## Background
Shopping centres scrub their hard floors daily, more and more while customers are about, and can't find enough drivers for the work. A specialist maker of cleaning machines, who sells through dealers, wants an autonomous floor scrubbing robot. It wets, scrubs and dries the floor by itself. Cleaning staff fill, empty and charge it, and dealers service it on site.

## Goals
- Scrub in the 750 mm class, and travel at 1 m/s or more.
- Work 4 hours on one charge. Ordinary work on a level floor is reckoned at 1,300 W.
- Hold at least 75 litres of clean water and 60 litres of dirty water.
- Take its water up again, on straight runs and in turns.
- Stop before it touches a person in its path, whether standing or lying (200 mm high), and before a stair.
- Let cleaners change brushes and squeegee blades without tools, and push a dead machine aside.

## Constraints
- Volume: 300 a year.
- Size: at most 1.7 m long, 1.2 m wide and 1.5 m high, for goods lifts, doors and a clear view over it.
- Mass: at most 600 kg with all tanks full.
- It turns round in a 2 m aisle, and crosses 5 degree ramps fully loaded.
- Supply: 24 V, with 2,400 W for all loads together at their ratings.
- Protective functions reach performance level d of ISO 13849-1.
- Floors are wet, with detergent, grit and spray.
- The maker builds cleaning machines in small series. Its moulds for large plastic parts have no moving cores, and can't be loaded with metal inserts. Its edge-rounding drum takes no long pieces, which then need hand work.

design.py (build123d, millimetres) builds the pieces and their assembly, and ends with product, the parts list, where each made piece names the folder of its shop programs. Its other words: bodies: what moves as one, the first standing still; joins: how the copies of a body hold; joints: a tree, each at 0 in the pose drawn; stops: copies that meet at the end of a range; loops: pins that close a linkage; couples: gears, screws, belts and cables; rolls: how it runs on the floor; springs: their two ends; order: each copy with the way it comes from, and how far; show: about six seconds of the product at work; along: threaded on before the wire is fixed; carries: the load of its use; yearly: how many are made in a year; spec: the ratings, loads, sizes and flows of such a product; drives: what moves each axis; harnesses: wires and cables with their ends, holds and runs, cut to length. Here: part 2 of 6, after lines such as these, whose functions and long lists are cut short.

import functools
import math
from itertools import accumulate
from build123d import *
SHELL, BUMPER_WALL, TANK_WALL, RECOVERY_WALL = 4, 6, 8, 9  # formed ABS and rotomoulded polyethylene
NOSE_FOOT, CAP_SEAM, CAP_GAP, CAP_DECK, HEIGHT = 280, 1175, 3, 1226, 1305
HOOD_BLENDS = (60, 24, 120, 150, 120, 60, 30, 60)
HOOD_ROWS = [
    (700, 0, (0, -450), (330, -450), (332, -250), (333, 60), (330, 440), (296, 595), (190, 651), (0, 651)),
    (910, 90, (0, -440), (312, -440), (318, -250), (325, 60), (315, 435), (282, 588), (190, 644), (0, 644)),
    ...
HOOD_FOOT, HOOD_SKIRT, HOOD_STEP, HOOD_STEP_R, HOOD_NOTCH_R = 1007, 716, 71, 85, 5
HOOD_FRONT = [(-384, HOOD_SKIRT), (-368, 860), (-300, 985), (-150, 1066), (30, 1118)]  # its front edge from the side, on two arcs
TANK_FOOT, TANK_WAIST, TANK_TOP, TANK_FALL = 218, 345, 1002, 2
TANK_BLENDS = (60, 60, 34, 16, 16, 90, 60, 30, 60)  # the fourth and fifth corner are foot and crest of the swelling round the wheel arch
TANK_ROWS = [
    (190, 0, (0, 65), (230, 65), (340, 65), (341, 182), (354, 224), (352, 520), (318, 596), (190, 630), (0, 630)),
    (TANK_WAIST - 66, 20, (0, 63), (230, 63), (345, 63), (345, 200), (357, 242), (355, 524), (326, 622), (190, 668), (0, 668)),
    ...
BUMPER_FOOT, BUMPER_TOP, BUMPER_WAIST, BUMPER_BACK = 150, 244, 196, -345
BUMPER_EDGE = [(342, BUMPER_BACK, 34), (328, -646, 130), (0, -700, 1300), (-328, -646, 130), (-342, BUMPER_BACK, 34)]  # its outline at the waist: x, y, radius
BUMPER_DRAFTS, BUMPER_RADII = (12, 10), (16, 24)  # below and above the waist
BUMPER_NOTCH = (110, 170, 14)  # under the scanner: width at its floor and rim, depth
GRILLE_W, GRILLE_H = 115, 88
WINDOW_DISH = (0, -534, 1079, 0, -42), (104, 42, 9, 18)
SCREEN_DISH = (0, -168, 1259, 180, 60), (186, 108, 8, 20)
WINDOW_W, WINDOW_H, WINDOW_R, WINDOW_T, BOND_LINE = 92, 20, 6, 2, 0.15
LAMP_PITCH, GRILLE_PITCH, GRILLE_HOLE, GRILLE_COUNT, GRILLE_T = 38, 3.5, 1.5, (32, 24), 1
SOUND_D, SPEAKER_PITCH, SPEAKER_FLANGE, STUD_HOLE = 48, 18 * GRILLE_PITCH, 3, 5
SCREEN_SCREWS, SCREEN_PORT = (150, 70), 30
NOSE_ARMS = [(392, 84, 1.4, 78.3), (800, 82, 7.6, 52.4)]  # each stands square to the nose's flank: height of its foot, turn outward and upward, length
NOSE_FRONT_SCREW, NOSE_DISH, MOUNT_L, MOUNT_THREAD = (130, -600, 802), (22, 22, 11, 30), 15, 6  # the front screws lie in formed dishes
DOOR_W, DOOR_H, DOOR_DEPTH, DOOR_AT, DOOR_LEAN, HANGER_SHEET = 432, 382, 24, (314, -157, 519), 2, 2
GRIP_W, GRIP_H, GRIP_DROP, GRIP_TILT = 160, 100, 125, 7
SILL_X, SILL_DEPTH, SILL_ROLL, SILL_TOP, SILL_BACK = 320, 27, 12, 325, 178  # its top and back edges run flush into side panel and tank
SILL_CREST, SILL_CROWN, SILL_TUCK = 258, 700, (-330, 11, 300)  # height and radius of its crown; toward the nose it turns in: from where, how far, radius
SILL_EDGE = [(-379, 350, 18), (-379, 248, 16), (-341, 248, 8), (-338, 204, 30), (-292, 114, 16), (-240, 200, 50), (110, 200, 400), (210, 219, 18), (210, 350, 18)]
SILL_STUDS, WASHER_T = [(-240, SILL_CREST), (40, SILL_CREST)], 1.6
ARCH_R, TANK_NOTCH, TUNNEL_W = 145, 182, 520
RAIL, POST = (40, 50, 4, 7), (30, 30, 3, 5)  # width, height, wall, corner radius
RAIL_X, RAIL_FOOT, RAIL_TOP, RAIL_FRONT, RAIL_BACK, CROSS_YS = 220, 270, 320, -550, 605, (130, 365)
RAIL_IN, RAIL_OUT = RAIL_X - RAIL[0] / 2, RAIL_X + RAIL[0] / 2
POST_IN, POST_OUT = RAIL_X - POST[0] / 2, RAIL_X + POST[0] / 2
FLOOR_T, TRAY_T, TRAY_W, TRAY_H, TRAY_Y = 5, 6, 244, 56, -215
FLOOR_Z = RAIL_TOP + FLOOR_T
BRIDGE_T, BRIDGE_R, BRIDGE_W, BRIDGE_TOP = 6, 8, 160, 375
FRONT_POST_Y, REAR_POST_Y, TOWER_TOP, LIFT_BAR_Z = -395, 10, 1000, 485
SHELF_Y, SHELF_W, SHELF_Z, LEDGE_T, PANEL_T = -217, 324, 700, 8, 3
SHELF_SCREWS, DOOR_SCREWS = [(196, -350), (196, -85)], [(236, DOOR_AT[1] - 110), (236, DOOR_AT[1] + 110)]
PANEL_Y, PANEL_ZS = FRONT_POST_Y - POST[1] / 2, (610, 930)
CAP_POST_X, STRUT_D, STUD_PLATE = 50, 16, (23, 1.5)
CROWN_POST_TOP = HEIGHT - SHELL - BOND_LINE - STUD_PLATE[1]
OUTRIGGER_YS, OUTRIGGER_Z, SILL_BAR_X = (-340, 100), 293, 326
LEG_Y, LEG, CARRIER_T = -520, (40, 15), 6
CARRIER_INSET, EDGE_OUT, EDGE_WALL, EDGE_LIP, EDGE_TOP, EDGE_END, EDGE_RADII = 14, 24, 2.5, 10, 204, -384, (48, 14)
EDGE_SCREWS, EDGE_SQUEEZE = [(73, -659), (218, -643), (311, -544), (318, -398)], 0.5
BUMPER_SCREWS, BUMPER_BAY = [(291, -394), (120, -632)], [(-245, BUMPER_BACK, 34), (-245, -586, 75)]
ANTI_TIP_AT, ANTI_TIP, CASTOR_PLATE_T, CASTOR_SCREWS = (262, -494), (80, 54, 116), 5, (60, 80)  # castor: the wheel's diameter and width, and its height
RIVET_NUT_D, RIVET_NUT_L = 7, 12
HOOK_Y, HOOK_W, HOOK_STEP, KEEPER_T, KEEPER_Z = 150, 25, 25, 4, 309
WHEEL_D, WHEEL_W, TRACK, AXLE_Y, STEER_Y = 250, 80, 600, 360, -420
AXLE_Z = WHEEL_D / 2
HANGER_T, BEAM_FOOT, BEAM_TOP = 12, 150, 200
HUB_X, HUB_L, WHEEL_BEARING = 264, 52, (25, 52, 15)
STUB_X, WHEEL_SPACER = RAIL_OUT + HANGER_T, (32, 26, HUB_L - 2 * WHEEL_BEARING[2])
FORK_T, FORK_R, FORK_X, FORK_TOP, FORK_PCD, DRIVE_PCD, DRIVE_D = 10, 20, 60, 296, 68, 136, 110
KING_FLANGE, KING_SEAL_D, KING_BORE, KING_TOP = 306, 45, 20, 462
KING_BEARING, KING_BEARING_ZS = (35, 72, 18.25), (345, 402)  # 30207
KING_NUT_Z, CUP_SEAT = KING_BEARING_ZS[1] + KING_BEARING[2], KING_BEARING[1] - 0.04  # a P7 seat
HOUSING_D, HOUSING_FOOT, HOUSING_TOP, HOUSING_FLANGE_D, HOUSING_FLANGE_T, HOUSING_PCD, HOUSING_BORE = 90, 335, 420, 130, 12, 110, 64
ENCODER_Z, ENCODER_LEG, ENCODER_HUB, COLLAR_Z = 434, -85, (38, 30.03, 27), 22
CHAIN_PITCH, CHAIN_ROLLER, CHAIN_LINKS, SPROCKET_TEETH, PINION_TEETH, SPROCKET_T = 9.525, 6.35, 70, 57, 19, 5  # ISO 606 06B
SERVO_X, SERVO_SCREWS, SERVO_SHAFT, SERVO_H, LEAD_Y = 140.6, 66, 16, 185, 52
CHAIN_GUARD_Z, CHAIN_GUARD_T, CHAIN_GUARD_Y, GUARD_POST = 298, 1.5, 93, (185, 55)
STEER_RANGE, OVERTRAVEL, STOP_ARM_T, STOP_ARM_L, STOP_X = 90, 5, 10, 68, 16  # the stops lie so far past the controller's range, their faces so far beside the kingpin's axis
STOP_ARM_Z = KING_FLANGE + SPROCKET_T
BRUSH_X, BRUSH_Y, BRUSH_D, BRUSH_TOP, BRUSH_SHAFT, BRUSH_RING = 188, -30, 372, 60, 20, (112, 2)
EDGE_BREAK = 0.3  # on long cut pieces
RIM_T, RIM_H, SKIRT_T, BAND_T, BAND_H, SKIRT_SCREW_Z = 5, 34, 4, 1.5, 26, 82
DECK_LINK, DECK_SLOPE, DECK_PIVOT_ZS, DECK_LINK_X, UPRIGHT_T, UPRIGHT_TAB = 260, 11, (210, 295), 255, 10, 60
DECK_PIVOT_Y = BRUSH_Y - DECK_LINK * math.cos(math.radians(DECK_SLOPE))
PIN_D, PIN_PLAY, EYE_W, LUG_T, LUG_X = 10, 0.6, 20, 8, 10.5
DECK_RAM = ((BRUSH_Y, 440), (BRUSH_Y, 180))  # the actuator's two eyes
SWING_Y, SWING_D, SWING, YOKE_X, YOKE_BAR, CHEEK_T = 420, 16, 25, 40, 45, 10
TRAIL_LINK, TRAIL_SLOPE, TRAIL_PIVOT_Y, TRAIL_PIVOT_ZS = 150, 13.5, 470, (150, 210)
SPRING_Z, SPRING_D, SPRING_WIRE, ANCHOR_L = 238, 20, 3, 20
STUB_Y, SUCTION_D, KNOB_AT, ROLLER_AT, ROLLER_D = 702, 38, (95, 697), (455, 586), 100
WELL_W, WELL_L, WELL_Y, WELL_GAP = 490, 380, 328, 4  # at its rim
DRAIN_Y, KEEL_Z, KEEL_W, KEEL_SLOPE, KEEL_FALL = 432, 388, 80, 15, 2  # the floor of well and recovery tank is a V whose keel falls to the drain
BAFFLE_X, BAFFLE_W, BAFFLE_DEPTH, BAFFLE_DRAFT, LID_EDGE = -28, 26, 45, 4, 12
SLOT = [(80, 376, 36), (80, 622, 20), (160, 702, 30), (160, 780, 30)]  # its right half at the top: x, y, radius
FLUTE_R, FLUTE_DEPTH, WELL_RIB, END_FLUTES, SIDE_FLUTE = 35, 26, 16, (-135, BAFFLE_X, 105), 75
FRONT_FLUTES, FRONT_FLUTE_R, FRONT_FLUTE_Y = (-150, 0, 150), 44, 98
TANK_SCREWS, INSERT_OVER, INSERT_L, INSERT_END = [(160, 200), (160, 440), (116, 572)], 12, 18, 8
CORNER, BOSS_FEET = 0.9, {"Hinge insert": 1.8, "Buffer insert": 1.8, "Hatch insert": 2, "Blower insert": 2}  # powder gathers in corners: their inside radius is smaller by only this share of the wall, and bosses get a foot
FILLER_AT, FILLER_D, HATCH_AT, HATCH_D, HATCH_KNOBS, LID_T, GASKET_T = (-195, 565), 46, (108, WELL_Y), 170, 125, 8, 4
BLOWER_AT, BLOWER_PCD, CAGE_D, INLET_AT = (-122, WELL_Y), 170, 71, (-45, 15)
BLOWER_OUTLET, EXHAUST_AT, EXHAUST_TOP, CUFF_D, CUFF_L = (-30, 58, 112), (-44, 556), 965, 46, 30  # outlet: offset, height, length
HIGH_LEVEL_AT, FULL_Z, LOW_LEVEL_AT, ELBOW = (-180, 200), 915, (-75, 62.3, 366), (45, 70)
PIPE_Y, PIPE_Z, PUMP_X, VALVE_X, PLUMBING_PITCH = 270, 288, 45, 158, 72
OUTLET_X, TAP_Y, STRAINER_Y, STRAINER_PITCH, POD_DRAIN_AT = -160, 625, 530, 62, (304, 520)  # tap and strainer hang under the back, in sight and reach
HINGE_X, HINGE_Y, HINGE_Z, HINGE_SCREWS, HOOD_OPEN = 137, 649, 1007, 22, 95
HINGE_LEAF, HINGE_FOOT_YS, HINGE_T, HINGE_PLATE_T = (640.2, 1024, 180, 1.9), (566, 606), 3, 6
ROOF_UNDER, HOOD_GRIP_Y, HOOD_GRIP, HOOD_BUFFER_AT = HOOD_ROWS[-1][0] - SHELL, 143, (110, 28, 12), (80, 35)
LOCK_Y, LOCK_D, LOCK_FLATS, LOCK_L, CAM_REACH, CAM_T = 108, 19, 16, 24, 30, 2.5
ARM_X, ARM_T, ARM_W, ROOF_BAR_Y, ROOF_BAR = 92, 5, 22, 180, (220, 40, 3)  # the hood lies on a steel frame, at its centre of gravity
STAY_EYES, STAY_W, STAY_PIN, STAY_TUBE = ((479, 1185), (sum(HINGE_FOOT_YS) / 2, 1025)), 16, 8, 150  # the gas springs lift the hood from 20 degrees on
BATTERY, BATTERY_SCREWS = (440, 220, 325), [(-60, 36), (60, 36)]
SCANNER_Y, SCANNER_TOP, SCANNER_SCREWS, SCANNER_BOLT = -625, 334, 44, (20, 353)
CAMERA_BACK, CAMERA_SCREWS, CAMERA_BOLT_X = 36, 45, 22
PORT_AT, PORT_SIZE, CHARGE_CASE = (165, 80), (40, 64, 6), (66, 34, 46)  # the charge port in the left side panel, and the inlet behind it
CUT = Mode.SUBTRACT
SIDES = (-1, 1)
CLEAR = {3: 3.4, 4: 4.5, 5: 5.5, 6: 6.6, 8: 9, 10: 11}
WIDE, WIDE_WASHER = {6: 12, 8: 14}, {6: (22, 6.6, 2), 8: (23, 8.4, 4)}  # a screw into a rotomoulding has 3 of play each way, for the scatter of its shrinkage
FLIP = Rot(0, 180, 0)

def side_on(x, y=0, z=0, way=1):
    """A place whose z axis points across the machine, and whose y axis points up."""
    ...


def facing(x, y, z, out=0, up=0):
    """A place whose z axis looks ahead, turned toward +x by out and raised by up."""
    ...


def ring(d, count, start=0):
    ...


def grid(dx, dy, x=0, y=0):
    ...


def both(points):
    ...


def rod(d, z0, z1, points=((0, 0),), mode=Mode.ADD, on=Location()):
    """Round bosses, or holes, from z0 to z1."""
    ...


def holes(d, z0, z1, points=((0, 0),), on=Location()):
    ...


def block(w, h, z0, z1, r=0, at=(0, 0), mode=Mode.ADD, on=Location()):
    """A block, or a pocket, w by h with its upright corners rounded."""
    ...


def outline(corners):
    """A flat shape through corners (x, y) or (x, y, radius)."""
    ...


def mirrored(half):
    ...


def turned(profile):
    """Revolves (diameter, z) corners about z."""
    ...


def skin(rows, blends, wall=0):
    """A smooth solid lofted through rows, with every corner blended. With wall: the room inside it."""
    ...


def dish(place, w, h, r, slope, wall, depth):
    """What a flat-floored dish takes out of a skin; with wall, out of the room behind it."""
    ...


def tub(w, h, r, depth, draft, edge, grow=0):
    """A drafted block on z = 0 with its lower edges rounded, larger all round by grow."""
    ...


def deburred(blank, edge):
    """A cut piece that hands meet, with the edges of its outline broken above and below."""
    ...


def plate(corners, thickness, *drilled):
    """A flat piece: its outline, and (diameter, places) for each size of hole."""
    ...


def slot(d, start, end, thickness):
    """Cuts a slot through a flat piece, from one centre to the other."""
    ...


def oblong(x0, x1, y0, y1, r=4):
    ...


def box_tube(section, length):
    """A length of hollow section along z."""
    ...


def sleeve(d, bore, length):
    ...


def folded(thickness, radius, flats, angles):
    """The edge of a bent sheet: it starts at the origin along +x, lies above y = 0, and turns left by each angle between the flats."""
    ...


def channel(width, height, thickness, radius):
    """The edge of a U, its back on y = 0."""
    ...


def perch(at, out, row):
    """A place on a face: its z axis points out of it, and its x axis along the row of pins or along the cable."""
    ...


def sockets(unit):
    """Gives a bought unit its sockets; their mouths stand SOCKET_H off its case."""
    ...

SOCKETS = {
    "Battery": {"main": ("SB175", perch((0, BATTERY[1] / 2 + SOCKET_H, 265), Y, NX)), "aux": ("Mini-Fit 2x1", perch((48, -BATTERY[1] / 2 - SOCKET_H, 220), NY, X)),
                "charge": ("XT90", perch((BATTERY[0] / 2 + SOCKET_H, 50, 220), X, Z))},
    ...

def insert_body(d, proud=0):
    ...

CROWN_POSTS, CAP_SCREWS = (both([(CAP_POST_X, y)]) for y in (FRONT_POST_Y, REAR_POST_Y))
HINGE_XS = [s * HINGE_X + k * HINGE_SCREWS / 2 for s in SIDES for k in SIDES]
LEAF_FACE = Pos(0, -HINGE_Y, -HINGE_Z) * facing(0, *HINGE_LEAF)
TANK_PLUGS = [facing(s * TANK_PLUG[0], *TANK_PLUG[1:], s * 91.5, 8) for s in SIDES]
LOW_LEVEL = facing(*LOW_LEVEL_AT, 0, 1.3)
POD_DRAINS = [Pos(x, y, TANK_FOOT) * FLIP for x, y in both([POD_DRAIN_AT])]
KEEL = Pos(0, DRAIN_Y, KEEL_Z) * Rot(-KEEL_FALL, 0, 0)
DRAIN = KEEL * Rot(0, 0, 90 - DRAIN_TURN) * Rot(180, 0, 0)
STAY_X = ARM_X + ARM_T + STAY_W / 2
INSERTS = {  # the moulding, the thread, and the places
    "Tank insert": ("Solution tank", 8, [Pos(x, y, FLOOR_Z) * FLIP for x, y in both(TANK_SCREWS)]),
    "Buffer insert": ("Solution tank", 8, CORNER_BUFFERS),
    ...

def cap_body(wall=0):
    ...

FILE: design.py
def make_cap():
    with BuildPart() as part:
        add(cap_body())
        split(bisect_by=Plane.XY.offset(CAP_SEAM + CAP_GAP))
        add(cap_body(SHELL), mode=CUT)
        holes(CLEAR[6], CAP_DECK - 10, HEIGHT + 5, CAP_SCREWS)
        holes(CLEAR[4], -8, 2, grid(*SCREEN_SCREWS), facing(*SCREEN_DISH[0]))
        holes(SCREEN_PORT, -8, 2, on=facing(*SCREEN_DISH[0]))
    return part.part


def make_hood():
    with BuildPart() as part:
        add(skin(HOOD_ROWS, HOOD_BLENDS))
        with BuildSketch(Plane.YZ) as side:
            with BuildLine():
                ThreePointArc(*HOOD_FRONT[:3])
                ThreePointArc(*HOOD_FRONT[2:])
                Polyline(HOOD_FRONT[-1], (HOOD_FRONT[-1][0], HEIGHT), (700, HEIGHT), (700, HOOD_FOOT), (HOOD_STEP, HOOD_FOOT), (HOOD_STEP, HOOD_SKIRT), HOOD_FRONT[0])
            make_face()
            for corner, r in (((HOOD_STEP, HOOD_FOOT), HOOD_STEP_R), (HOOD_FRONT[-1], HOOD_NOTCH_R)):
                fillet(side.vertices().sort_by_distance((*corner, 0))[0], r)
        extrude(amount=400, both=True, mode=Mode.INTERSECT)
        add(skin(HOOD_ROWS, HOOD_BLENDS, SHELL), mode=CUT)
        holes(CLEAR[5], -8, 2, [(x, 0) for x in HINGE_XS], facing(0, *HINGE_LEAF))
        w, h, r = HOOD_GRIP
        block(w, h, ROOF_UNDER - 4, HEIGHT, r, (0, HOOD_GRIP_Y), CUT)  # a hand lifts the hood here, and the drivers' warm air leaves
        block(LOCK_D + 0.5, LOCK_FLATS + 0.5, ROOF_UNDER - 4, HEIGHT, 6, (0, LOCK_Y), CUT)
    return part.part


def pockets_of(moulding):
    """The blind pockets that take its inserts."""
    return [place * insert_body(d, 3) for host, d, places in INSERTS.values() if host == moulding for place in places]


def insert_boss(d, wall):
    across, deep = d + INSERT_OVER + 2 * wall, INSERT_L + wall
    with BuildPart() as part:
        turned([(0, -deep), (across, -deep, INSERT_END + wall), (across, -3), (0, -3)])
    return part.part


def moulded_room(moulding, body, wall):
    """The room inside a rotomoulding. The wall runs on unbroken over each insert, as a boss on its inside."""
    with BuildPart() as room:
        add(body(wall))
        for name, (host, d, places) in INSERTS.items():
            if host == moulding:
                add([place * insert_boss(d, wall) for place in places], mode=CUT)
                chamfer([edge for edge in room.edges(Select.NEW) if any((edge.center() - place.position).length < 30 for place in places)], BOSS_FEET.get(name, 1))
    return room.part


def rotomoulded(moulding, body, wall):
    """A closed shell."""
    with BuildPart() as part:
        add(body())
        add(pockets_of(moulding), mode=CUT)
        add(moulded_room(moulding, body, wall), mode=CUT)
    return part.part


def tank_core(wall):
    """What lies between the tank's top, which drains to the front, and its floor with a pod round each wheel."""
    floor, top = FLOOR_Z + wall, TANK_TOP - wall
    with BuildPart() as part:
        extrude(Plane.YZ * outline([(0, floor), (900, floor), (900, top), (WELL_Y, top, 20000), (0, top - TANK_FALL)]), 500, both=True)
        add([Pos(s * (TUNNEL_W / 2 + 104), TANK_NOTCH + 304, TANK_FOOT) * tub(200, 600, 26, 130, 2, 20, -wall) for s in SIDES])
        fillet(part.edges(Select.NEW), 4 + wall)
        holes(2 * (ARCH_R + wall), -500, 500, on=side_on(0, AXLE_Y, AXLE_Z))
        fillet(part.edges(Select.NEW), 17 - wall)
    return part.part


def hopper(gap, flute, wall, top, ends=SIDES):
    """The recovery tank, gap inside its well, or that well: fluted walls on a V floor. With wall: so much smaller all round."""
    x, y, out = WELL_W / 2 - gap, WELL_L / 2 - gap, FLUTE_R - flute
    knee = KEEL_W / 2 - wall * math.tan(math.radians(KEEL_SLOPE / 2))
    with BuildPart() as part:
        with BuildSketch(Plane((0, WELL_Y, top))) as plan:
            RectangleRounded(2 * x, 2 * y, 52 - gap)
            with Locations(*((k, s * (y + out)) for k in END_FLUTES for s in ends), *grid(2 * (x + out), 2 * SIDE_FLUTE)):
                Circle(FLUTE_R, mode=CUT)
            fillet(plan.vertices(Select.LAST), 28)
            if wall:
                offset(amount=-wall)
        extrude(amount=KEEL_Z - 20 - top, taper=1)
        floor = [(knee, wall, 40 + 10 * gap - wall), (knee + x, wall + x * math.tan(math.radians(KEEL_SLOPE))), (knee + x, top)]
        extrude(KEEL * Plane.XZ.location * outline(mirrored(floor)), WELL_L, both=True, mode=Mode.INTERSECT)
        fillet(part.edges(Select.NEW), 12 - wall)
    return part.part


def tank_pocket(wall):
    """The well that takes the recovery tank and the slot for its hoses, with their rims rounded."""
    low, high = FLOOR_Z + wall - 1, TANK_TOP - wall + 1
    with BuildPart() as rim:
        block(WELL_W + 80, 800, low, high, at=(0, 450))
        add(hopper(0, WELL_RIB, -wall, TANK_TOP + 5, ends=[-1]), mode=CUT)
        with BuildSketch(Plane.XY.offset(high)):
            add(outline(mirrored(SLOT)))
            if wall:
                offset(amount=wall)
        extrude(amount=low - high, taper=1, mode=CUT)
        fillet([e for e in rim.edges(Select.NEW) if low + 1 < e.center().Z < high - 1], 18 - wall)
        fillet([e for end in (0, -1) for e in rim.faces().sort_by(Axis.Z)[end].inner_wires()[0].edges()], 14 - wall)
    with BuildPart() as part:
        block(WELL_W + 80, 800, low + 0.3, high - 0.3, at=(0, 450))
        add(rim.part, mode=CUT)
    return part.part


@functools.cache
def tank_body(wall=0):
    with BuildPart() as part:
        add(skin(TANK_ROWS, TANK_BLENDS, wall))
        add(tank_core(wall), mode=Mode.INTERSECT)
        fillet(part.edges(Select.NEW), 10 - CORNER * wall)
        flutes = Pos(0, FRONT_FLUTE_Y - FRONT_FLUTE_R, FLOOR_Z) * Rot(-0.5, 0, -90)  # they stiffen the front wall against the water
        holes(2 * (FRONT_FLUTE_R + wall), -20, 700, [(0, x) for x in FRONT_FLUTES], flutes)
        fillet(part.edges(Select.NEW), 9 - CORNER * wall)
        add(tank_pocket(wall), mode=CUT)
    return part.part


def tank_holes():
    return [(Pos(OUTLET_X, TAP_Y, FLOOR_Z) * FLIP, 20), *((place, 20) for place in POD_DRAINS), (Pos(*FILLER_AT, TANK_TOP), FILLER_D), *((place, 12) for place in TANK_PLUGS), (LOW_LEVEL, 22)]


def make_solution_tank():
    """Its outer and its inner skin meet half way down the filler's pilot hole."""
    middle, pilot = Pos(*FILLER_AT, TANK_TOP - TANK_WALL / 2), Solid.make_cylinder(FILLER_D / 4, TANK_WALL)
    with BuildPart() as outside:
        add(tank_body())
        add([*pockets_of("Solution tank"), middle * pilot], mode=CUT)
    with BuildPart() as inside:
        add(moulded_room("Solution tank", tank_body, TANK_WALL))
        add(middle * FLIP * pilot)
    with BuildPart() as part:
        add(Solid(Shell([face for face in outside.faces() + inside.faces() if face.geom_type != GeomType.PLANE or (face.center() - middle.position).length > 1])))
        add([place * Pos(0, 0, -TANK_WALL - 4) * Solid.make_cylinder(d / 2, TANK_WALL + 8) for place, d in tank_holes()], mode=CUT)
    return part.part


def under_roof(depth, rounded=True):
    """All that lies so deep under the recovery tank's top. A groove in that top is a beam against the vacuum, and a baffle between inlet and blower."""
    draft = math.radians(BAFFLE_DRAFT)
    foot = BAFFLE_W / 2 + depth * math.tan(math.pi / 4 - draft / 2)
    half = [(foot, -BAFFLE_DEPTH, 10 + depth), (foot + BAFFLE_DEPTH * math.tan(draft), 0, 15 - depth), (WELL_W, 0), (WELL_W, -TANK_TOP)]
    with BuildPart() as part:
        extrude(Pos(BAFFLE_X, WELL_Y, TANK_TOP - depth) * Plane.XZ.location * outline(mirrored(half if rounded else [corner[:2] for corner in half])), WELL_L, both=True)
    return part.part


@functools.cache
def recovery_body(wall=0):
    with BuildPart() as part:
        add(hopper(WELL_GAP, FLUTE_DEPTH, wall, TANK_TOP + 5))
        add(under_roof(wall), mode=Mode.INTERSECT)
        fillet(part.edges(Select.NEW), LID_EDGE - wall)
    return part.part


def recovery_holes():
    return [(Pos(*HIGH_LEVEL_AT, TANK_TOP), 22), (DRAIN, SUCTION_D)]


def make_recovery_tank():
    with BuildPart() as part:
        add(rotomoulded("Recovery tank", recovery_body, RECOVERY_WALL))
        for at, d in ((HATCH_AT, HATCH_D), (BLOWER_AT, CAGE_D + 2)):
            holes(d, 0, 20, on=Pos(*at, TANK_TOP - RECOVERY_WALL - 5) * Rot(-KEEL_FALL, 0, 0))
        for place, d in recovery_holes():
            holes(d, -18, 4, on=place)
    return part.part


def bumper_plan(inset, bay=()):
    with BuildSketch() as plan:
        add(outline([*BUMPER_EDGE, *bay]))
        if inset:
            offset(amount=-inset)
    return plan.sketch


def bumper_body(wall=0):
    """A horseshoe round the drive wheel's bay, with a notch under the scanner."""
    floor, rim, deep = BUMPER_NOTCH
    with BuildPart() as part:
        waist = Pos(0, 0, BUMPER_WAIST) * bumper_plan(wall, mirrored(BUMPER_BAY))
        extrude(waist, BUMPER_WAIST - BUMPER_FOOT - wall, dir=(0, 0, -1), taper=BUMPER_DRAFTS[0])
        fillet(part.edges().group_by(Axis.Z)[0], BUMPER_RADII[0] - wall)
        extrude(waist, BUMPER_TOP - BUMPER_WAIST + 2, taper=BUMPER_DRAFTS[1])
        with BuildSketch(Plane.XZ):
            add(outline(mirrored([(floor / 2, BUMPER_TOP - deep, 30), (rim / 2, BUMPER_TOP, 40), (400, BUMPER_TOP), (400, 0)])))
            if wall:
                offset(amount=-wall)
        extrude(amount=800, mode=Mode.INTERSECT)
        fillet(part.edges(Select.NEW), BUMPER_RADII[1] - wall)
    return part.part


def make_bumper():
    return rotomoulded("Bumper", bumper_body, BUMPER_WALL)


def door_body(wall=0):
    with BuildPart() as part:
        add(Pos(0, 0, DOOR_DEPTH) * FLIP * tub(DOOR_W, DOOR_H, 14, DOOR_DEPTH + 12, 5, 10, -wall))
        add(dish(Pos(0, -GRIP_DROP, DOOR_DEPTH - 8) * Rot(-GRIP_TILT, 0, 0), GRIP_W, GRIP_H, 12, 45, wall, 24), mode=CUT)
    return part.part


def make_side_panel():
    with BuildPart() as part:
        add(door_body())
        split(bisect_by=Plane.XY)
        add(door_body(SHELL), mode=CUT)
    return part.part


def make_left_side_panel():
    w, h, r = PORT_SIZE
    with BuildPart() as part:
        add(make_side_panel())
        block(w, h, 0, DOOR_DEPTH, r, PORT_AT, CUT)
    return part.part


def make_panel_hanger():
    """Bonded into the side panel; it lies on the tower's ledge."""
    reach = DOOR_AT[0] + (DOOR_DEPTH - SHELL) / math.cos(math.radians(DOOR_LEAN)) - (SHELF_Z + HANGER_SHEET - DOOR_AT[2]) * math.tan(math.radians(DOOR_LEAN)) - DOOR_SCREWS[0][0]
    with BuildPart() as part:
        edge = folded(HANGER_SHEET, 4, (14 + reach - 6 * math.tan(math.radians(45 - DOOR_LEAN / 2)), 200), (90 - DOOR_LEAN,))
        extrude(Plane((-14, 0, HANGER_SHEET), (1, 0, 0), (0, 1, 0)) * edge, 135, both=True)
        holes(CLEAR[6] + 0.4, 0, HANGER_SHEET, [(0, y - DOOR_AT[1]) for _, y in DOOR_SCREWS])
    return part.part


def make_panel_hook():
    """Bonded into the side panel's foot; its tongue drops into a keeper."""
    with BuildPart() as part:
        edge = folded(PANEL_T, 4, (50, HOOK_STEP - PANEL_T - 8, 49), (90, -90))
        extrude(Plane((0, -110, DOOR_DEPTH - SHELL), (0, -1, 0), (1, 0, 0)) * edge, HOOK_W / 2, both=True)
        fillet(part.edges().filter_by(Axis.Z).group_by(Axis.Y)[0], 8)
    return part.part


def make_panel_keeper():
    """Its origin is on the sill bar's inner face."""
    lean = math.radians(DOOR_LEAN)
    tongue = DOOR_AT[0] + (DOOR_DEPTH - SHELL - HOOK_STEP - PANEL_T / 2) / math.cos(lean) + (DOOR_AT[2] - KEEPER_Z - KEEPER_T / 2) * math.tan(lean) - SILL_BAR_X
    with BuildPart() as part:
        add(plate([(0, -22), (0, 22), (-21, 22, 5), (-21, -22, 5)], KEEPER_T))
        slot(PANEL_T + 1.5, (tongue, -HOOK_W / 2), (tongue, HOOK_W / 2), KEEPER_T)
    return part.part


def sill_body(side, wall=0):
    (knee, tuck, radius), r = SILL_TUCK, SILL_CROWN - wall
    front, back = SILL_EDGE[0][0] - 20, SILL_EDGE[-1][0] + 20
    with BuildPart() as part:
        with BuildSketch(Plane.XY.offset(-5)):
            add(outline([(side * y, *rest) for y, *rest in SILL_EDGE]))
            if wall:
                offset(amount=-wall)
        extrude(amount=SILL_DEPTH + 8, taper=4)
        plan = Plane((0, SILL_CREST, SILL_DEPTH - SILL_CROWN), (side, 0, 0), (0, -side, 0))
        crown = plan * Rot(-90, 0, 0) * outline([(front, 0), (front, r - tuck), (knee, r, radius), (back, r), (back, 0)])
        revolve(crown, Axis(plan.origin, plan.x_dir), mode=Mode.INTERSECT)
        fillet(part.edges(Select.NEW), SILL_ROLL - wall)
    return part.part


def sill(side):
    with BuildPart() as part:
        add(sill_body(side))
        split(bisect_by=Plane.XY)
        add(sill_body(side, SHELL), mode=CUT)
        split(bisect_by=Plane.XZ.offset(-SILL_TOP))
        split(bisect_by=Plane((side * SILL_BACK, 0, 0), z_dir=(-side, 0, 0)))
    return part.part


def make_right_sill():
    return sill(-1)


def make_left_sill():
    return sill(1)


def make_window():
    w, h, r, _ = WINDOW_DISH[1]
    with BuildPart() as part:
        block(w - 4, h - 4, 0, WINDOW_T, r - 2)
    return part.part


def grille_groups():
    """The middle of each group of four holes; where a stud stands, the group is left out."""
    spots = [(at.position.X, at.position.Y) for at in GridLocations(2 * GRILLE_PITCH, 2 * GRILLE_PITCH, *(n // 2 for n in GRILLE_COUNT))]
    return [at for at in spots if at not in grid(SPEAKER_PITCH, SPEAKER_PITCH)]


def make_grille():
    """It lies flush in the nose. Four studs on its back pass the wall and carry the loudspeaker."""
    field = [Pos(at) * Wire.make_circle(GRILLE_HOLE / 2) for middle in grille_groups() for at in grid(GRILLE_PITCH, GRILLE_PITCH, *middle)]
    with BuildPart() as part:
        with BuildSketch(mode=Mode.PRIVATE) as blank:
            Rectangle(GRILLE_W, GRILLE_H)
        extrude(Face(blank.wire(), field), GRILLE_T)
    return part.part


def make_grille_stud():
    with BuildPart() as part:
        turned([(0, -12), (3, -12), (3, -0.8), (4.5, -0.8), (4.5, 0), (0, 0)])
    return part.part


def make_hinge_foot():
    """The hinge's fixed half, about its pin. It is shifted until the shut hood lies evenly round the nose, and then screwed tight."""
    reach = HINGE_Y - HINGE_FOOT_YS[0] + 12
    with BuildPart() as part:
        block(40, reach, TANK_TOP - HINGE_Z, TANK_TOP - HINGE_Z + HINGE_T, at=(0, -reach / 2))
        rod(14, -20, 20, on=side_on(0))
        block(20.4, 32, -10, 12, mode=CUT)
        rod(6, -20, 20, on=side_on(0))
        holes(WIDE[6], -8, 0, [(0, y - HINGE_Y) for y in HINGE_FOOT_YS])
    return part.part


def make_hinge_leaf():
    with BuildPart() as part:
        block(40, 16, 0, 3, 1, on=LEAF_FACE)
        block(20, 12, 0, 3, at=(0, -11), on=LEAF_FACE)
        rod(14, -10, 10, on=side_on(0))
        holes(6.1, -10, 10, on=side_on(0))
        holes(CLEAR[5], 0, 3, grid(HINGE_SCREWS, 0), LEAF_FACE)
    return part.part


def make_shell_mount():
    """A rubber mount with an M6 stud below and an M6 thread above."""
    with BuildPart() as part:
        rod(20, -MOUNT_L, 0)
        rod(6, -MOUNT_L - 10, -MOUNT_L)
        holes(6, -MOUNT_THREAD, 0)
    return part.part


def bung(d, head, high, bore=0, wall=TANK_WALL):
    """A rubber plug for a hole d in a tank; it is squeezed in the hole, and its bead springs out behind the wall."""
    with BuildPart() as part:
        turned([(bore, -wall - 5), (d - 2, -wall - 5), (d + 2, -wall - 2), (d + 0.8, -wall - 1), (d + 0.8, 0), (head, 0), (head, high, min(high / 2, 5)), (bore, high)])
    return part.part


def make_corner_buffer():
    with BuildPart() as part:
        turned([(0, -12), (8, -12), (8, 0), (34, 0), (34, 16, 5), (0, 16)])
    return part.part


def make_hood_buffer():
    with BuildPart() as part:
        block(24, 8, -5, 0, 2)
        fillet(part.edges().group_by(Axis.Z)[0], 1)
    return part.part


def make_hood_lock():
    """Two flats keep it from turning in the hood."""
    with BuildPart() as part:
        rod(LOCK_D, -LOCK_L, 0)
        block(LOCK_D + 2, LOCK_FLATS, -LOCK_L, 0, mode=Mode.INTERSECT)
        turned([(0, 0), (25, 0), (25, 3, 2), (0, 3)])
        holes(12.1, -LOCK_L, 3)
        holes(15.1, 1, 3)
    return part.part


def make_lock_plug():
    with BuildPart() as part:
        turned([(0, -LOCK_L - 0.1), (12, -LOCK_L - 0.1), (12, 1), (15, 1), (15, 3), (0, 3)])
        block(8, 8, -LOCK_L - CAM_T, -LOCK_L, 1)
        holes(6, -LOCK_L - CAM_T, 7 - LOCK_L)
        block(2, 8, -10, 3, mode=CUT)
    return part.part


def make_lock_cam():
    with BuildPart() as part:
        add(plate(oblong(-9, 9, -CAM_REACH, 9, 6), CAM_T))
        block(8.1, 8.1, 0, CAM_T, mode=CUT)
    return part.part


def make_lock_keeper():
    """It stands on the tower's rear bar; the lock's cam turns in under its hook."""
    lip, tip, post = ROOF_UNDER + SHELL - LOCK_L + 0.5, LOCK_Y - CAM_REACH, REAR_POST_Y
    hook = [(tip - 6, lip - 30, 20), (tip - 6, lip, 2), (tip + 14, lip, 2), (tip + 14, lip + 12, 3), (tip - 18, lip + 12, 6), (tip - 18, CAP_SEAM - 10, 10)]
    return plate([(post - 10, TOWER_TOP), (post + 10, TOWER_TOP), (tip - 2, CAP_SEAM - 30, 30), *hook, (post - 10, TOWER_TOP + 20, 20)], ARM_T)


def make_hinge_plate():
    """The foot of the hood's frame: the hinge's screws clamp the wall between it and the leaf."""
    return plate(oblong(ARM_X - HINGE_X - 8, 22, -9, 9), HINGE_PLATE_T, (5, grid(HINGE_SCREWS, 0)))


def make_hood_arm():
    """It runs under the hood from the hinge plate to the roof bar, and takes the gas spring."""
    low, high = ((p.Y, p.Z) for p in ((facing(0, *HINGE_LEAF) * Pos(0, s * 9, -SHELL - HINGE_PLATE_T)).position for s in SIDES))
    top, front, back = ROOF_UNDER - ROOF_BAR[2], ROOF_BAR_Y - ROOF_BAR[1] / 2, ROOF_BAR_Y + ROOF_BAR[1] / 2
    outer = [high, (620, 1060, 40), (566, 1140, 80), (486, 1195, 80), (370, 1216, 80), (back, top), (front, top)]
    inner = [(front, top - ARM_W, 6), (368, 1194, 60), (476, 1173, 60), (550, 1124, 60), (low[0] - ARM_W, 1040, 20), (low[0] - ARM_W, low[1], 6)]
    return plate([low, *outer, *inner], ARM_T, (6, STAY_EYES[:1]))


def make_roof_bar():
    w, d, t = ROOF_BAR
    return plate(oblong(-w / 2, w / 2, -d / 2, d / 2, 8), t)


def make_stay_bracket():
    """It lies on the hinge's foot under the same screws, so that the gas spring's push stays in steel."""
    y, z = STAY_EYES[1]
    face, rise = STAY_X + STAY_W / 2 - HINGE_X, z - TANK_TOP - HINGE_T
    with BuildPart() as part:
        extrude(Plane((20, 0, 0), (-1, 0, 0), (0, 1, 0)) * folded(ARM_T, ARM_T, (20 - face - 2 * ARM_T, rise + 12 - 2 * ARM_T), (90,)), 32, both=True)
        fillet(part.edges().filter_by(Axis.X).group_by(Axis.Z)[-1], 8)
        holes(WIDE[6], 0, ARM_T, [(0, k - y) for k in HINGE_FOOT_YS])
        holes(6, 0, ARM_T, on=side_on(face, 0, rise))
    return part.part


def make_gas_spring():
    """Its eye is at the origin, along z; its rod leaves along +x."""
    with BuildPart() as part:
        rod(16, 0.2 - STAY_W / 2, STAY_W / 2 - 0.2)
        rod(10, 0, 16, on=side_on(0))
        rod(15, 16, STAY_TUBE + 10, on=side_on(0))
        holes(12.1, 24, STAY_TUBE, on=side_on(0))
        holes(6.05, 24, STAY_TUBE + 10, on=side_on(0))
        holes(STAY_PIN + 0.1, -STAY_W, STAY_W)
    return part.part


def make_gas_spring_rod():
    """Its piston meets the end of the tube when the hood is open."""
    top, foot = (Vector(eye) - Vector(HINGE_Y, HINGE_Z) for eye in STAY_EYES)
    piston = STAY_TUBE - (top.rotate(Axis.Z, -HOOD_OPEN) - foot).length
    with BuildPart() as part:
        rod(16, 0.2 - STAY_W / 2, STAY_W / 2 - 0.2)
        rod(6, piston, 0, on=side_on(0))
        rod(12, piston - 10, piston, on=side_on(0))
        holes(STAY_PIN + 0.1, -STAY_W, STAY_W)
    return part.part


# ---- Frame
def tie_holes(piece):
    """M4 threads for the tie mounts of all its copies."""
    for host, place, _ in TIES.values():
        name, number = host.rsplit("-", 1)
        if name == piece:
            holes(4, -8, 1, on=TIE_HOSTS[piece][int(number) - 1].inverse() * place)


def wired_tube(piece, section, length):
    with BuildPart() as part:
        add(box_tube(section, length))
        tie_holes(piece)
    return part.part


def make_rail():
    return wired_tube("Rail", RAIL, RAIL_BACK - RAIL_FRONT)


def make_cross_member():
    return wired_tube("Cross member", RAIL, 2 * RAIL_IN)


def make_axle_beam():
    return box_tube(RAIL, 2 * RAIL_OUT)


def make_bumper_leg():
    """It stands edge on to the scanner, and hides 4 degrees of its view."""
    with BuildPart() as part:
        block(*LEG, 0, RAIL_FOOT - BUMPER_FOOT)
    return part.part


def make_front_post():
    with BuildPart() as part:
        add(wired_tube("Front post", POST, TOWER_TOP - BRIDGE_TOP))
        holes(RIVET_NUT_D, 0, POST[1], [(0, z - BRIDGE_TOP) for z in PANEL_ZS], facing(0, 0, 0))
    return part.part


def make_rear_post():
    return wired_tube("Rear post", POST, TOWER_TOP - RAIL_TOP)


def make_tower_bar():
    return wired_tube("Tower bar", POST, 2 * POST_IN)


def make_camera_bar():
    with BuildPart() as part:
        add(wired_tube("Camera bar", POST, 2 * POST_IN))
        holes(RIVET_NUT_D, 0, POST[1], grid(0, 2 * CAMERA_BOLT_X, 0, POST_IN), facing(0, 0, 0, 180))
        holes(CLEAR[6], -POST[1], POST[1], grid(0, 2 * CAP_POST_X, 0, POST_IN), facing(0, 0, 0, 180))
    return part.part


def make_tower_side():
    return wired_tube("Tower side", POST, REAR_POST_Y - FRONT_POST_Y - POST[1])


def make_outrigger():
    return box_tube(POST, SILL_BAR_X - RAIL_OUT)


def strut(length, both_ends=False):
    with BuildPart() as part:
        rod(STRUT_D, 0, length)
        for end in [Pos(0, 0, length), FLIP][:1 + both_ends]:
            holes(6, -14, 0, on=end)
            holes(5, -18, 0, on=end)
    return part.part


def make_crown_post():
    """It is screwed onto a stud under the crown, and to the camera bar from below."""
    return strut(CROWN_POST_TOP - TOWER_TOP, True)


def make_cap_post():
    return strut(CAP_DECK - SHELL - TOWER_TOP)


def arm_foot(side, z, out, up, _):
    """A nose arm's place on its post; the x axis points to the long side of the mitre."""
    along, square = facing(0, 0, 0, side * out, up).z_axis.direction, Vector(side, 0, 0)
    return perch((side * POST_OUT, FRONT_POST_Y, z), along, square - along * along.dot(square))


def nose_arm(arm):
    with BuildPart() as part:
        add(Pos(0, 0, -5) * strut(arm[-1] + 5))
        split(bisect_by=Plane(arm_foot(1, *arm).inverse() * side_on(POST_OUT, FRONT_POST_Y, arm[0])))
    return part.part


def make_lower_nose_arm():
    return nose_arm(NOSE_ARMS[0])


def make_upper_nose_arm():
    return nose_arm(NOSE_ARMS[1])


def make_guard_post():
    return strut(BRIDGE_TOP - BRIDGE_T - CHAIN_GUARD_Z - CHAIN_GUARD_T)


def make_nose_strut():
    return strut(PANEL_Y - PANEL_T - NOSE_FRONT_SCREW[1] - SHELL - MOUNT_L, True)


PLUMBING_SCREWS = [*grid(STRAINER_PITCH, 0, OUTLET_X, STRAINER_Y), *(at for x in (PUMP_X, VALVE_X) for at in grid(0, PLUMBING_PITCH, x, PIPE_Y))]


def make_floor_plate(edge=EDGE_BREAK):
    return deburred(plate(oblong(10 - RAIL_OUT, RAIL_OUT - 10, CROSS_YS[0] - 10, RAIL_BACK - 15, 8), FLOOR_T, (WIDE[8], both(TANK_SCREWS)), (SUCTION_D - 3, [EXHAUST_AT]), (4, PLUMBING_SCREWS)), edge)

def make_battery_tray():
    with BuildPart() as part:
        extrude(Plane.YZ * channel(TRAY_W, TRAY_H, TRAY_T, TRAY_T), RAIL_OUT - 10, both=True)
        holes(CLEAR[8], -TRAY_W, 0, BATTERY_SCREWS, facing(0, 0, 0))
    return part.part


def make_steering_bridge():
    with BuildPart() as part:
        extrude(Plane((0, 0, 0), (0, 1, 0), (-1, 0, 0)) * channel(BRIDGE_W, BRIDGE_TOP - RAIL_TOP, BRIDGE_T, BRIDGE_R), RAIL_OUT + 3, both=True)
        holes(HOUSING_D + 0.5, -BRIDGE_T, 0)
        holes(66, -BRIDGE_T, 0, [(SERVO_X, 0)])
        holes(6, -BRIDGE_T, 0, [*ring(HOUSING_PCD, 6, 30), *grid(SERVO_SCREWS, SERVO_SCREWS, SERVO_X), (ENCODER_LEG, 0)])
        holes(6, 0, BRIDGE_W, both([SCANNER_BOLT]), facing(0, 0, -BRIDGE_TOP))
        tie_holes("Steering bridge")
    return part.part


def make_bridge_end():
    """It shuts the bridge's end over the rail, and stiffens it under the front post."""
    half, top = BRIDGE_W / 2 - BRIDGE_T - 0.3, BRIDGE_TOP - BRIDGE_T - RAIL_TOP
    return plate(mirrored([(half, 0.3), (half, top, BRIDGE_R)]), KEEPER_T)


def make_axle_hanger():
    top, eye = RAIL_TOP - AXLE_Z - 8, (TRAIL_PIVOT_Y - AXLE_Y, SPRING_Z - AXLE_Z)
    return plate([(-36, -32, 28), (36, -32, 28), (eye[0] + 20, eye[1] - 8, 20), (eye[0] + 20, top, 6), (-60, top, 6)], HANGER_T, (WHEEL_BEARING[0], [(0, 0)]), (6, [eye]))


def make_link_hanger():
    low, top = DECK_PIVOT_ZS[0] - DECK_PIVOT_ZS[1], RAIL_TOP - DECK_PIVOT_ZS[1] - 4
    return plate([(-18, low - 20, 14), (18, low - 20, 14), (32, top, 4), (-32, top, 4)], DECK_LINK_X - RAIL_OUT, (10, [(0, 0), (0, low)]))


def make_swing_lug():
    return plate([(-34, AXLE_Y - SWING_Y - 8, 4), (34, AXLE_Y - SWING_Y - 8, 4), (18, 20, 16), (-18, 20, 16)], LUG_T, (SWING_D + 0.3, [(0, 0)]))


def make_lift_lug():
    near, far, top = REAR_POST_Y - BRUSH_Y - 30, REAR_POST_Y - BRUSH_Y + 10, LIFT_BAR_Z - POST[1] / 2 - DECK_RAM[0][1]
    return plate([(-16, -15, 12), (far, -15, 8), (far, top), (near - 26, top, 20)], LUG_T, (PIN_D + 0.3, [(0, 0)]))


def make_ledge():
    middle = (FRONT_POST_Y + REAR_POST_Y) / 2
    half = REAR_POST_Y - middle - POST[1] / 2
    return plate([(-36, -half), (30, -half), (30, half), (-36, half)], LEDGE_T, (6, [(x - RAIL_X, y - middle) for x, y in (*SHELF_SCREWS, *DOOR_SCREWS)]))


def make_sill_bar():
    front, back = OUTRIGGER_YS[0] - 20, OUTRIGGER_YS[1] + 22
    key_hole = (16, [(DECK_PIVOT_Y, DECK_PIVOT_ZS[1] - OUTRIGGER_Z)])  # a driver reaches the upper link's screw through it
    return plate([(front, -20, 4), (front + 40, -20, 10), (front + 70, -50, 10), (back, -50, 10), (back, 20, 4), (front, 20, 4)], LEDGE_T, (CLEAR[6], [(y, z - OUTRIGGER_Z) for y, z in SILL_STUDS]), key_hole)


ANTI_TIP_SCREWS = both(grid(*CASTOR_SCREWS, *ANTI_TIP_AT))


def make_bumper_carrier():
    with BuildPart() as part:
        extrude(bumper_plan(CARRIER_INSET), CARRIER_T)
        holes(WIDE[8], 0, CARRIER_T, both(BUMPER_SCREWS))
        holes(5, 0, CARRIER_T, both(EDGE_SCREWS))
        holes(6, 0, CARRIER_T, ANTI_TIP_SCREWS)
        tie_holes("Bumper carrier")
        with BuildSketch():
            SlotCenterPoint((0, STEER_Y + 100), (0, STEER_Y), 360)
        extrude(amount=CARRIER_T, mode=CUT)
    return part.part


def make_safety_edge():
    """The bumper's dark edge: a hollow, pressure-sensing rubber profile that gives by 18. A screwed strip clamps its lip under the carrier's rim."""
    under = BUMPER_FOOT - CARRIER_T
    with BuildPart() as chamber:
        extrude(Pos(0, 0, under - EDGE_LIP + EDGE_WALL) * bumper_plan(EDGE_WALL - EDGE_OUT), EDGE_TOP - under + EDGE_LIP - 2 * EDGE_WALL)
        for end, r in zip((0, -1), EDGE_RADII):
            fillet(chamber.edges().group_by(Axis.Z)[end], r - EDGE_WALL)
        extrude(bumper_plan(-0.5 - EDGE_WALL), EDGE_TOP, mode=CUT)
    with BuildPart() as part:
        extrude(Pos(0, 0, under - EDGE_LIP) * bumper_plan(-EDGE_OUT), EDGE_TOP - under + EDGE_LIP)
        for end, r in zip((0, -1), EDGE_RADII):
            fillet(part.edges().group_by(Axis.Z)[end], r)
        waist = Pos(0, 0, BUMPER_WAIST) * bumper_plan(-0.5)
        extrude(waist, BUMPER_WAIST - under, dir=(0, 0, -1), taper=BUMPER_DRAFTS[0], mode=CUT)
        extrude(waist, BUMPER_TOP, mode=CUT)
        extrude(bumper_plan(2 * CARRIER_INSET), BUMPER_WAIST, mode=CUT)
        add(chamber.part, mode=CUT)
        block(800, 100, 0, BUMPER_TOP, at=(0, EDGE_END + 50), mode=CUT)
        holes(CLEAR[5], 0, under, both(EDGE_SCREWS))
        sockets("Safety edge")
    return part.part


def make_edge_strip(edge=EDGE_BREAK):
    with BuildPart() as part:
        with BuildSketch():
            add(bumper_plan(CARRIER_INSET))
            add(bumper_plan(2 * CARRIER_INSET), mode=CUT)
        extrude(amount=BAND_T)
        block(800, 100, 0, BAND_T, at=(0, EDGE_END + 50), mode=CUT)
        holes(CLEAR[5], 0, BAND_T, both(EDGE_SCREWS))
    return deburred(part.part, edge)


def castor_fork(d, wide, high):
    axle, inner, outer = d / 2 - high, wide / 2 + 3, wide / 2 + 3 + CASTOR_PLATE_T
    with BuildPart() as part:
        extrude(Plane.YZ * outline(mirrored([(32, 0), (22, axle - 20, 18)])), outer, both=True)
        block(2 * inner, d, -high, -CASTOR_PLATE_T, mode=CUT)
        rod(8, -outer, outer, on=side_on(0, 0, axle))
        for s in SIDES:
            rod(18, outer, outer + 5, on=side_on(0, 0, axle, s))
        block(CASTOR_SCREWS[0] + 25, CASTOR_SCREWS[1] + 20, -CASTOR_PLATE_T, 0, 10)
        holes(CLEAR[6], -CASTOR_PLATE_T, 0, grid(*CASTOR_SCREWS))
    return part.part


def castor_wheel(d, wide=22):
    half = [(8.1, wide / 2 + 2.8), (18, wide / 2 + 2.8), (20, wide / 2), (d, wide / 2, round(d / 10))]
    with BuildPart() as part:
        turned([*half, *((across, -z, *rest) for across, z, *rest in half[::-1])])
    return part.part


# ---- Wheels and steering
STUB_SEAT = HUB_X - STUB_X
STUB_END = STUB_SEAT + HUB_L - 0.5
STUB_OUTER = [(33, 0), (33, STUB_SEAT), (25, STUB_SEAT), (25, STUB_END - 1), (23, STUB_END), (13, STUB_END), (13, STUB_END + 3), (16, STUB_END + 3), (16, STUB_END + 22.5), (13, STUB_END + 24)]
STUB_INNER = [(17, -40), (20, -38.5), (20, -15), (16.4, -15), (16.4, -11), (23, -11), (24.97, -10), (24.97, 0)]


def make_stub_axle():
    with BuildPart() as part:
        turned([(0, STUB_INNER[0][1]), *STUB_INNER, *STUB_OUTER, (0, STUB_OUTER[-1][1])])
    return part.part


def make_wheel_spacer():
    return sleeve(*WHEEL_SPACER)


def make_rear_wheel():
    seat, wide = WHEEL_BEARING[1] - 0.02, WHEEL_BEARING[2]  # an N7 seat
    near = TRACK / 2 - WHEEL_W / 2 - HUB_X
    far = near + WHEEL_W
    with BuildPart() as part:
        turned([(seat, 0), (72, 0), (80, 18), (176, 18), (190, near), (WHEEL_D, near, 12), (WHEEL_D, far, 12), (190, far), (176, 34), (80, 34), (72, HUB_L), (seat, HUB_L), (seat, HUB_L - wide), (45, HUB_L - wide), (45, wide), (seat, wide)])
    return part.part


def make_fork():
    """One bent plate; its origin is on the steering axis, in its top face."""
    drop = FORK_TOP - AXLE_Z
    with BuildPart() as part:
        extrude(Plane((-55, 0, 0), (1, 0, 0), (0, 1, 0)) * folded(FORK_T, FORK_R, (55 + FORK_X - FORK_R, drop + 88 - FORK_T - FORK_R), (90,)), 88, both=True)
        extrude(Plane.YZ * outline(mirrored([(60, 5), (60, -40), (88, -110, 40), (88, -drop - 88, 80)])), 100, both=True, mode=Mode.INTERSECT)
        fillet(part.edges().filter_by(Axis.Z).group_by(Axis.X)[0], 30)
        holes(40.4, -FORK_T, 0)
        holes(10, -FORK_T, 0, ring(FORK_PCD, 4, 45))
        holes(DRIVE_D + 0.6, 0, FORK_T, on=side_on(FORK_X, 0, -drop))
        holes(CLEAR[8], 0, FORK_T, ring(DRIVE_PCD, 6), side_on(FORK_X, 0, -drop))
    return part.part


BRAKE_SEAT = side_on(-46, 0, 136, -1)


def make_brake_lever():
    """It points ahead, and is reached under the bumper: it frees the wheel, so that a dead machine can be pushed."""
    with BuildPart() as part:
        turned([(0, -10), (8, -10), (8, 0), (10, 0), (10, 34), (16, 34), (16, 62, 4), (0, 62)])
    return part.part


def make_drive_unit():
    with BuildPart() as part:
        turned([(0, -25), (140, -25), (140, WHEEL_W / 2 + 0.2), (156, WHEEL_W / 2 + 0.2), (156, FORK_X), (DRIVE_D, FORK_X), (DRIVE_D, 120), (92, 122), (92, 150, 6), (0, 150)])
        holes(8, -12, 1, on=BRAKE_SEAT)
        rod(14, -52, -9, on=SOCKETS["Drive unit"]["in"][1])
        sockets("Drive unit")
        holes(8, FORK_X - 14, FORK_X, ring(DRIVE_PCD, 6))
    return part.part


def make_drive_wheel():
    with BuildPart() as part:
        turned([(0, -34), (180, -34), (190, -WHEEL_W / 2), (WHEEL_D, -WHEEL_W / 2, 14), (WHEEL_D, WHEEL_W / 2, 14), (140.1, WHEEL_W / 2), (140.1, -25.2), (0, -25.2)])
    return part.part


KING_UPPER = [(90, FORK_TOP), (90, KING_FLANGE), (KING_SEAL_D, KING_FLANGE), (KING_SEAL_D, 344), (43, KING_BEARING_ZS[0]), (35, KING_BEARING_ZS[0]), (35, 416), (32.6, 416), (32.6, 419), (35, 419), (35, ENCODER_Z - 1), (33, ENCODER_Z), (30, ENCODER_Z), (30, KING_TOP - 1), (28, KING_TOP)]
KING_LOWER = [(38, FORK_TOP - 6), (40, FORK_TOP - 5), (40, FORK_TOP)]


def make_kingpin():
    """Hollow for the wheel's cables; the bore is countersunk at both ends."""
    foot = KING_LOWER[0][1]
    with BuildPart() as part:
        turned([(d, z - FORK_TOP) for d, z in [(KING_BORE, foot + 2), (KING_BORE + 4, foot), *KING_LOWER, *KING_UPPER, (KING_BORE + 4, KING_TOP), (KING_BORE, KING_TOP - 2)]])
        holes(CLEAR[10], 0, KING_FLANGE - FORK_TOP, ring(FORK_PCD, 4, 45))
    return part.part


def make_bearing_housing():
    seat, flange_top = CUP_SEAT, BRIDGE_TOP + HOUSING_FLANGE_T
    low, high = KING_BEARING_ZS[0] + KING_BEARING[2], KING_BEARING_ZS[1]
    outside = [(HOUSING_D - 2, HOUSING_FOOT), (HOUSING_D, HOUSING_FOOT + 1), (HOUSING_D, BRIDGE_TOP), (HOUSING_FLANGE_D, BRIDGE_TOP), (HOUSING_FLANGE_D, flange_top), (HOUSING_D, flange_top), (HOUSING_D, HOUSING_TOP - 1), (HOUSING_D - 2, HOUSING_TOP)]
    inside = [(seat + 2, HOUSING_TOP), (seat, HOUSING_TOP - 1), (seat, high), (HOUSING_BORE, high), (HOUSING_BORE, low), (seat, low), (seat, HOUSING_FOOT + 1), (seat + 2, HOUSING_FOOT)]
    with BuildPart() as part:
        turned([(d, z - BRIDGE_TOP) for d, z in outside + inside])
        holes(CLEAR[6], 0, HOUSING_FLANGE_T, ring(HOUSING_PCD, 6, 30))
    return part.part


def make_bearing_cone():
    with BuildPart() as part:
        turned([(35, 0), (52, 0), (52, 2), (66, 3.5), (60, 16), (48, 17), (35, 17)])
    return part.part


def make_bearing_cup():
    with BuildPart() as part:
        turned([(66.04, 3.5), (72, 3.5), (72, KING_BEARING[2]), (58.96, KING_BEARING[2])])
    return part.part


def make_kingpin_nut():
    with BuildPart() as part:
        add(sleeve(52, 35, 8))
        holes(5, 0, 8, ring(52, 4))
    return part.part


def pitch_radius(teeth):
    return CHAIN_PITCH / 2 / math.sin(math.pi / teeth)


def make_sprocket():
    with BuildPart() as part:
        add(toothed(SPROCKET_TEETH))
        holes(KING_SEAL_D + 0.4, 0, SPROCKET_T)
        holes(CLEAR[10], 0, SPROCKET_T, ring(FORK_PCD, 4, 45))
        holes(22, 0, SPROCKET_T, ring(122, 6))
    return part.part


def make_stop_arm():
    """The fork's screws clamp it on the sprocket, its finger away from the servo. Each flank lands flat on a stop, before the wheel's cable is wrung."""
    past = math.radians(OVERTRAVEL)
    root, tip = ((STOP_X - reach * math.sin(past)) / math.cos(past) for reach in (0, STOP_ARM_L))
    with BuildPart() as part:
        with BuildSketch() as plan:
            Circle(KING_UPPER[0][0] / 2)
            add(outline([(0, root), (-STOP_ARM_L, tip), (-STOP_ARM_L, -tip), (0, -root)]))
            fillet(plan.vertices(), 4)
        extrude(amount=STOP_ARM_T)
        holes(KING_SEAL_D + 0.6, 0, STOP_ARM_T)
        holes(CLEAR[10], 0, STOP_ARM_T, ring(FORK_PCD, 4, 45))
    return part.part


def make_steering_stop():
    """It is welded on three sides inside a flange of the bridge, well under the scanner bracket's threads, and reaches down beside the stop arm. Its origin is on that flange's lower inner edge."""
    foot = STOP_ARM_Z + 3 - RAIL_TOP
    return plate([(0, foot), (22, foot, 2), (22, 13, 2), (0, 13)], LUG_T)


def toothed(teeth):
    """A chain wheel's plate, with a roller seat on its +x axis."""
    r, seat = pitch_radius(teeth), CHAIN_ROLLER / 2 + 0.12
    apex = r - seat / math.sin(math.radians(24))
    gap = outline([(apex, 0, seat), *((r + 4, s * (r + 4 - apex) * math.tan(math.radians(24))) for s in SIDES)])
    with BuildPart() as part:
        with BuildSketch():
            Circle(r + 2)
            with PolarLocations(0, teeth):
                add(gap, mode=CUT)
        extrude(amount=SPROCKET_T)
    return part.part


def make_pinion():
    with BuildPart() as part:
        add(toothed(PINION_TEETH))
        rod(42, 0, 26)
        holes(SERVO_SHAFT + 0.02, 0, 26)
        block(5, 5.02, 0, 26, at=(SERVO_SHAFT / 2 - 0.2, 0), mode=CUT)
        holes(4, 0, 21, on=side_on(0, 0, 16))
    return part.part


def chain_pins():
    """The middles of the rollers, from the far side of the large wheel once round."""
    big, small = pitch_radius(SPROCKET_TEETH), pitch_radius(PINION_TEETH)
    wrap = math.acos((big - small) / SERVO_X)
    first = [Vector(-big, 0).rotate(Axis.Z, 360 * k / SPROCKET_TEETH) for k in range(int(SPROCKET_TEETH * (math.pi - wrap) / math.tau) + 1)]
    last = [Vector(SERVO_X, 0) + Vector(small, 0).rotate(Axis.Z, -360 * k / PINION_TEETH) for k in range(int(PINION_TEETH * wrap / math.tau) + 1)][::-1]
    free = CHAIN_LINKS // 2 + 2 - len(first) - len(last)
    half = [*first, *(first[-1] + (last[0] - first[-1]) * k / free for k in range(1, free)), *last]
    return [(p.X, p.Y) for p in half] + [(p.X, -p.Y) for p in half[-2:0:-1]]


def make_chain():
    pins = chain_pins()
    with BuildPart() as part:
        with BuildSketch(Plane.XY.offset(-2.9), Plane.XY.offset(SPROCKET_T + 0.4)):
            with Locations(*pins):
                Circle(4.1)
            with Locations(*[Location(((a[0] + b[0]) / 2, (a[1] + b[1]) / 2), math.degrees(math.atan2(b[1] - a[1], b[0] - a[0]))) for a, b in zip(pins, pins[1:] + pins[:1])]):
                Rectangle(CHAIN_PITCH - 2, 6)
        extrude(amount=2.5)
        rod(CHAIN_ROLLER, -0.4, SPROCKET_T + 0.4, pins)
    return part.part
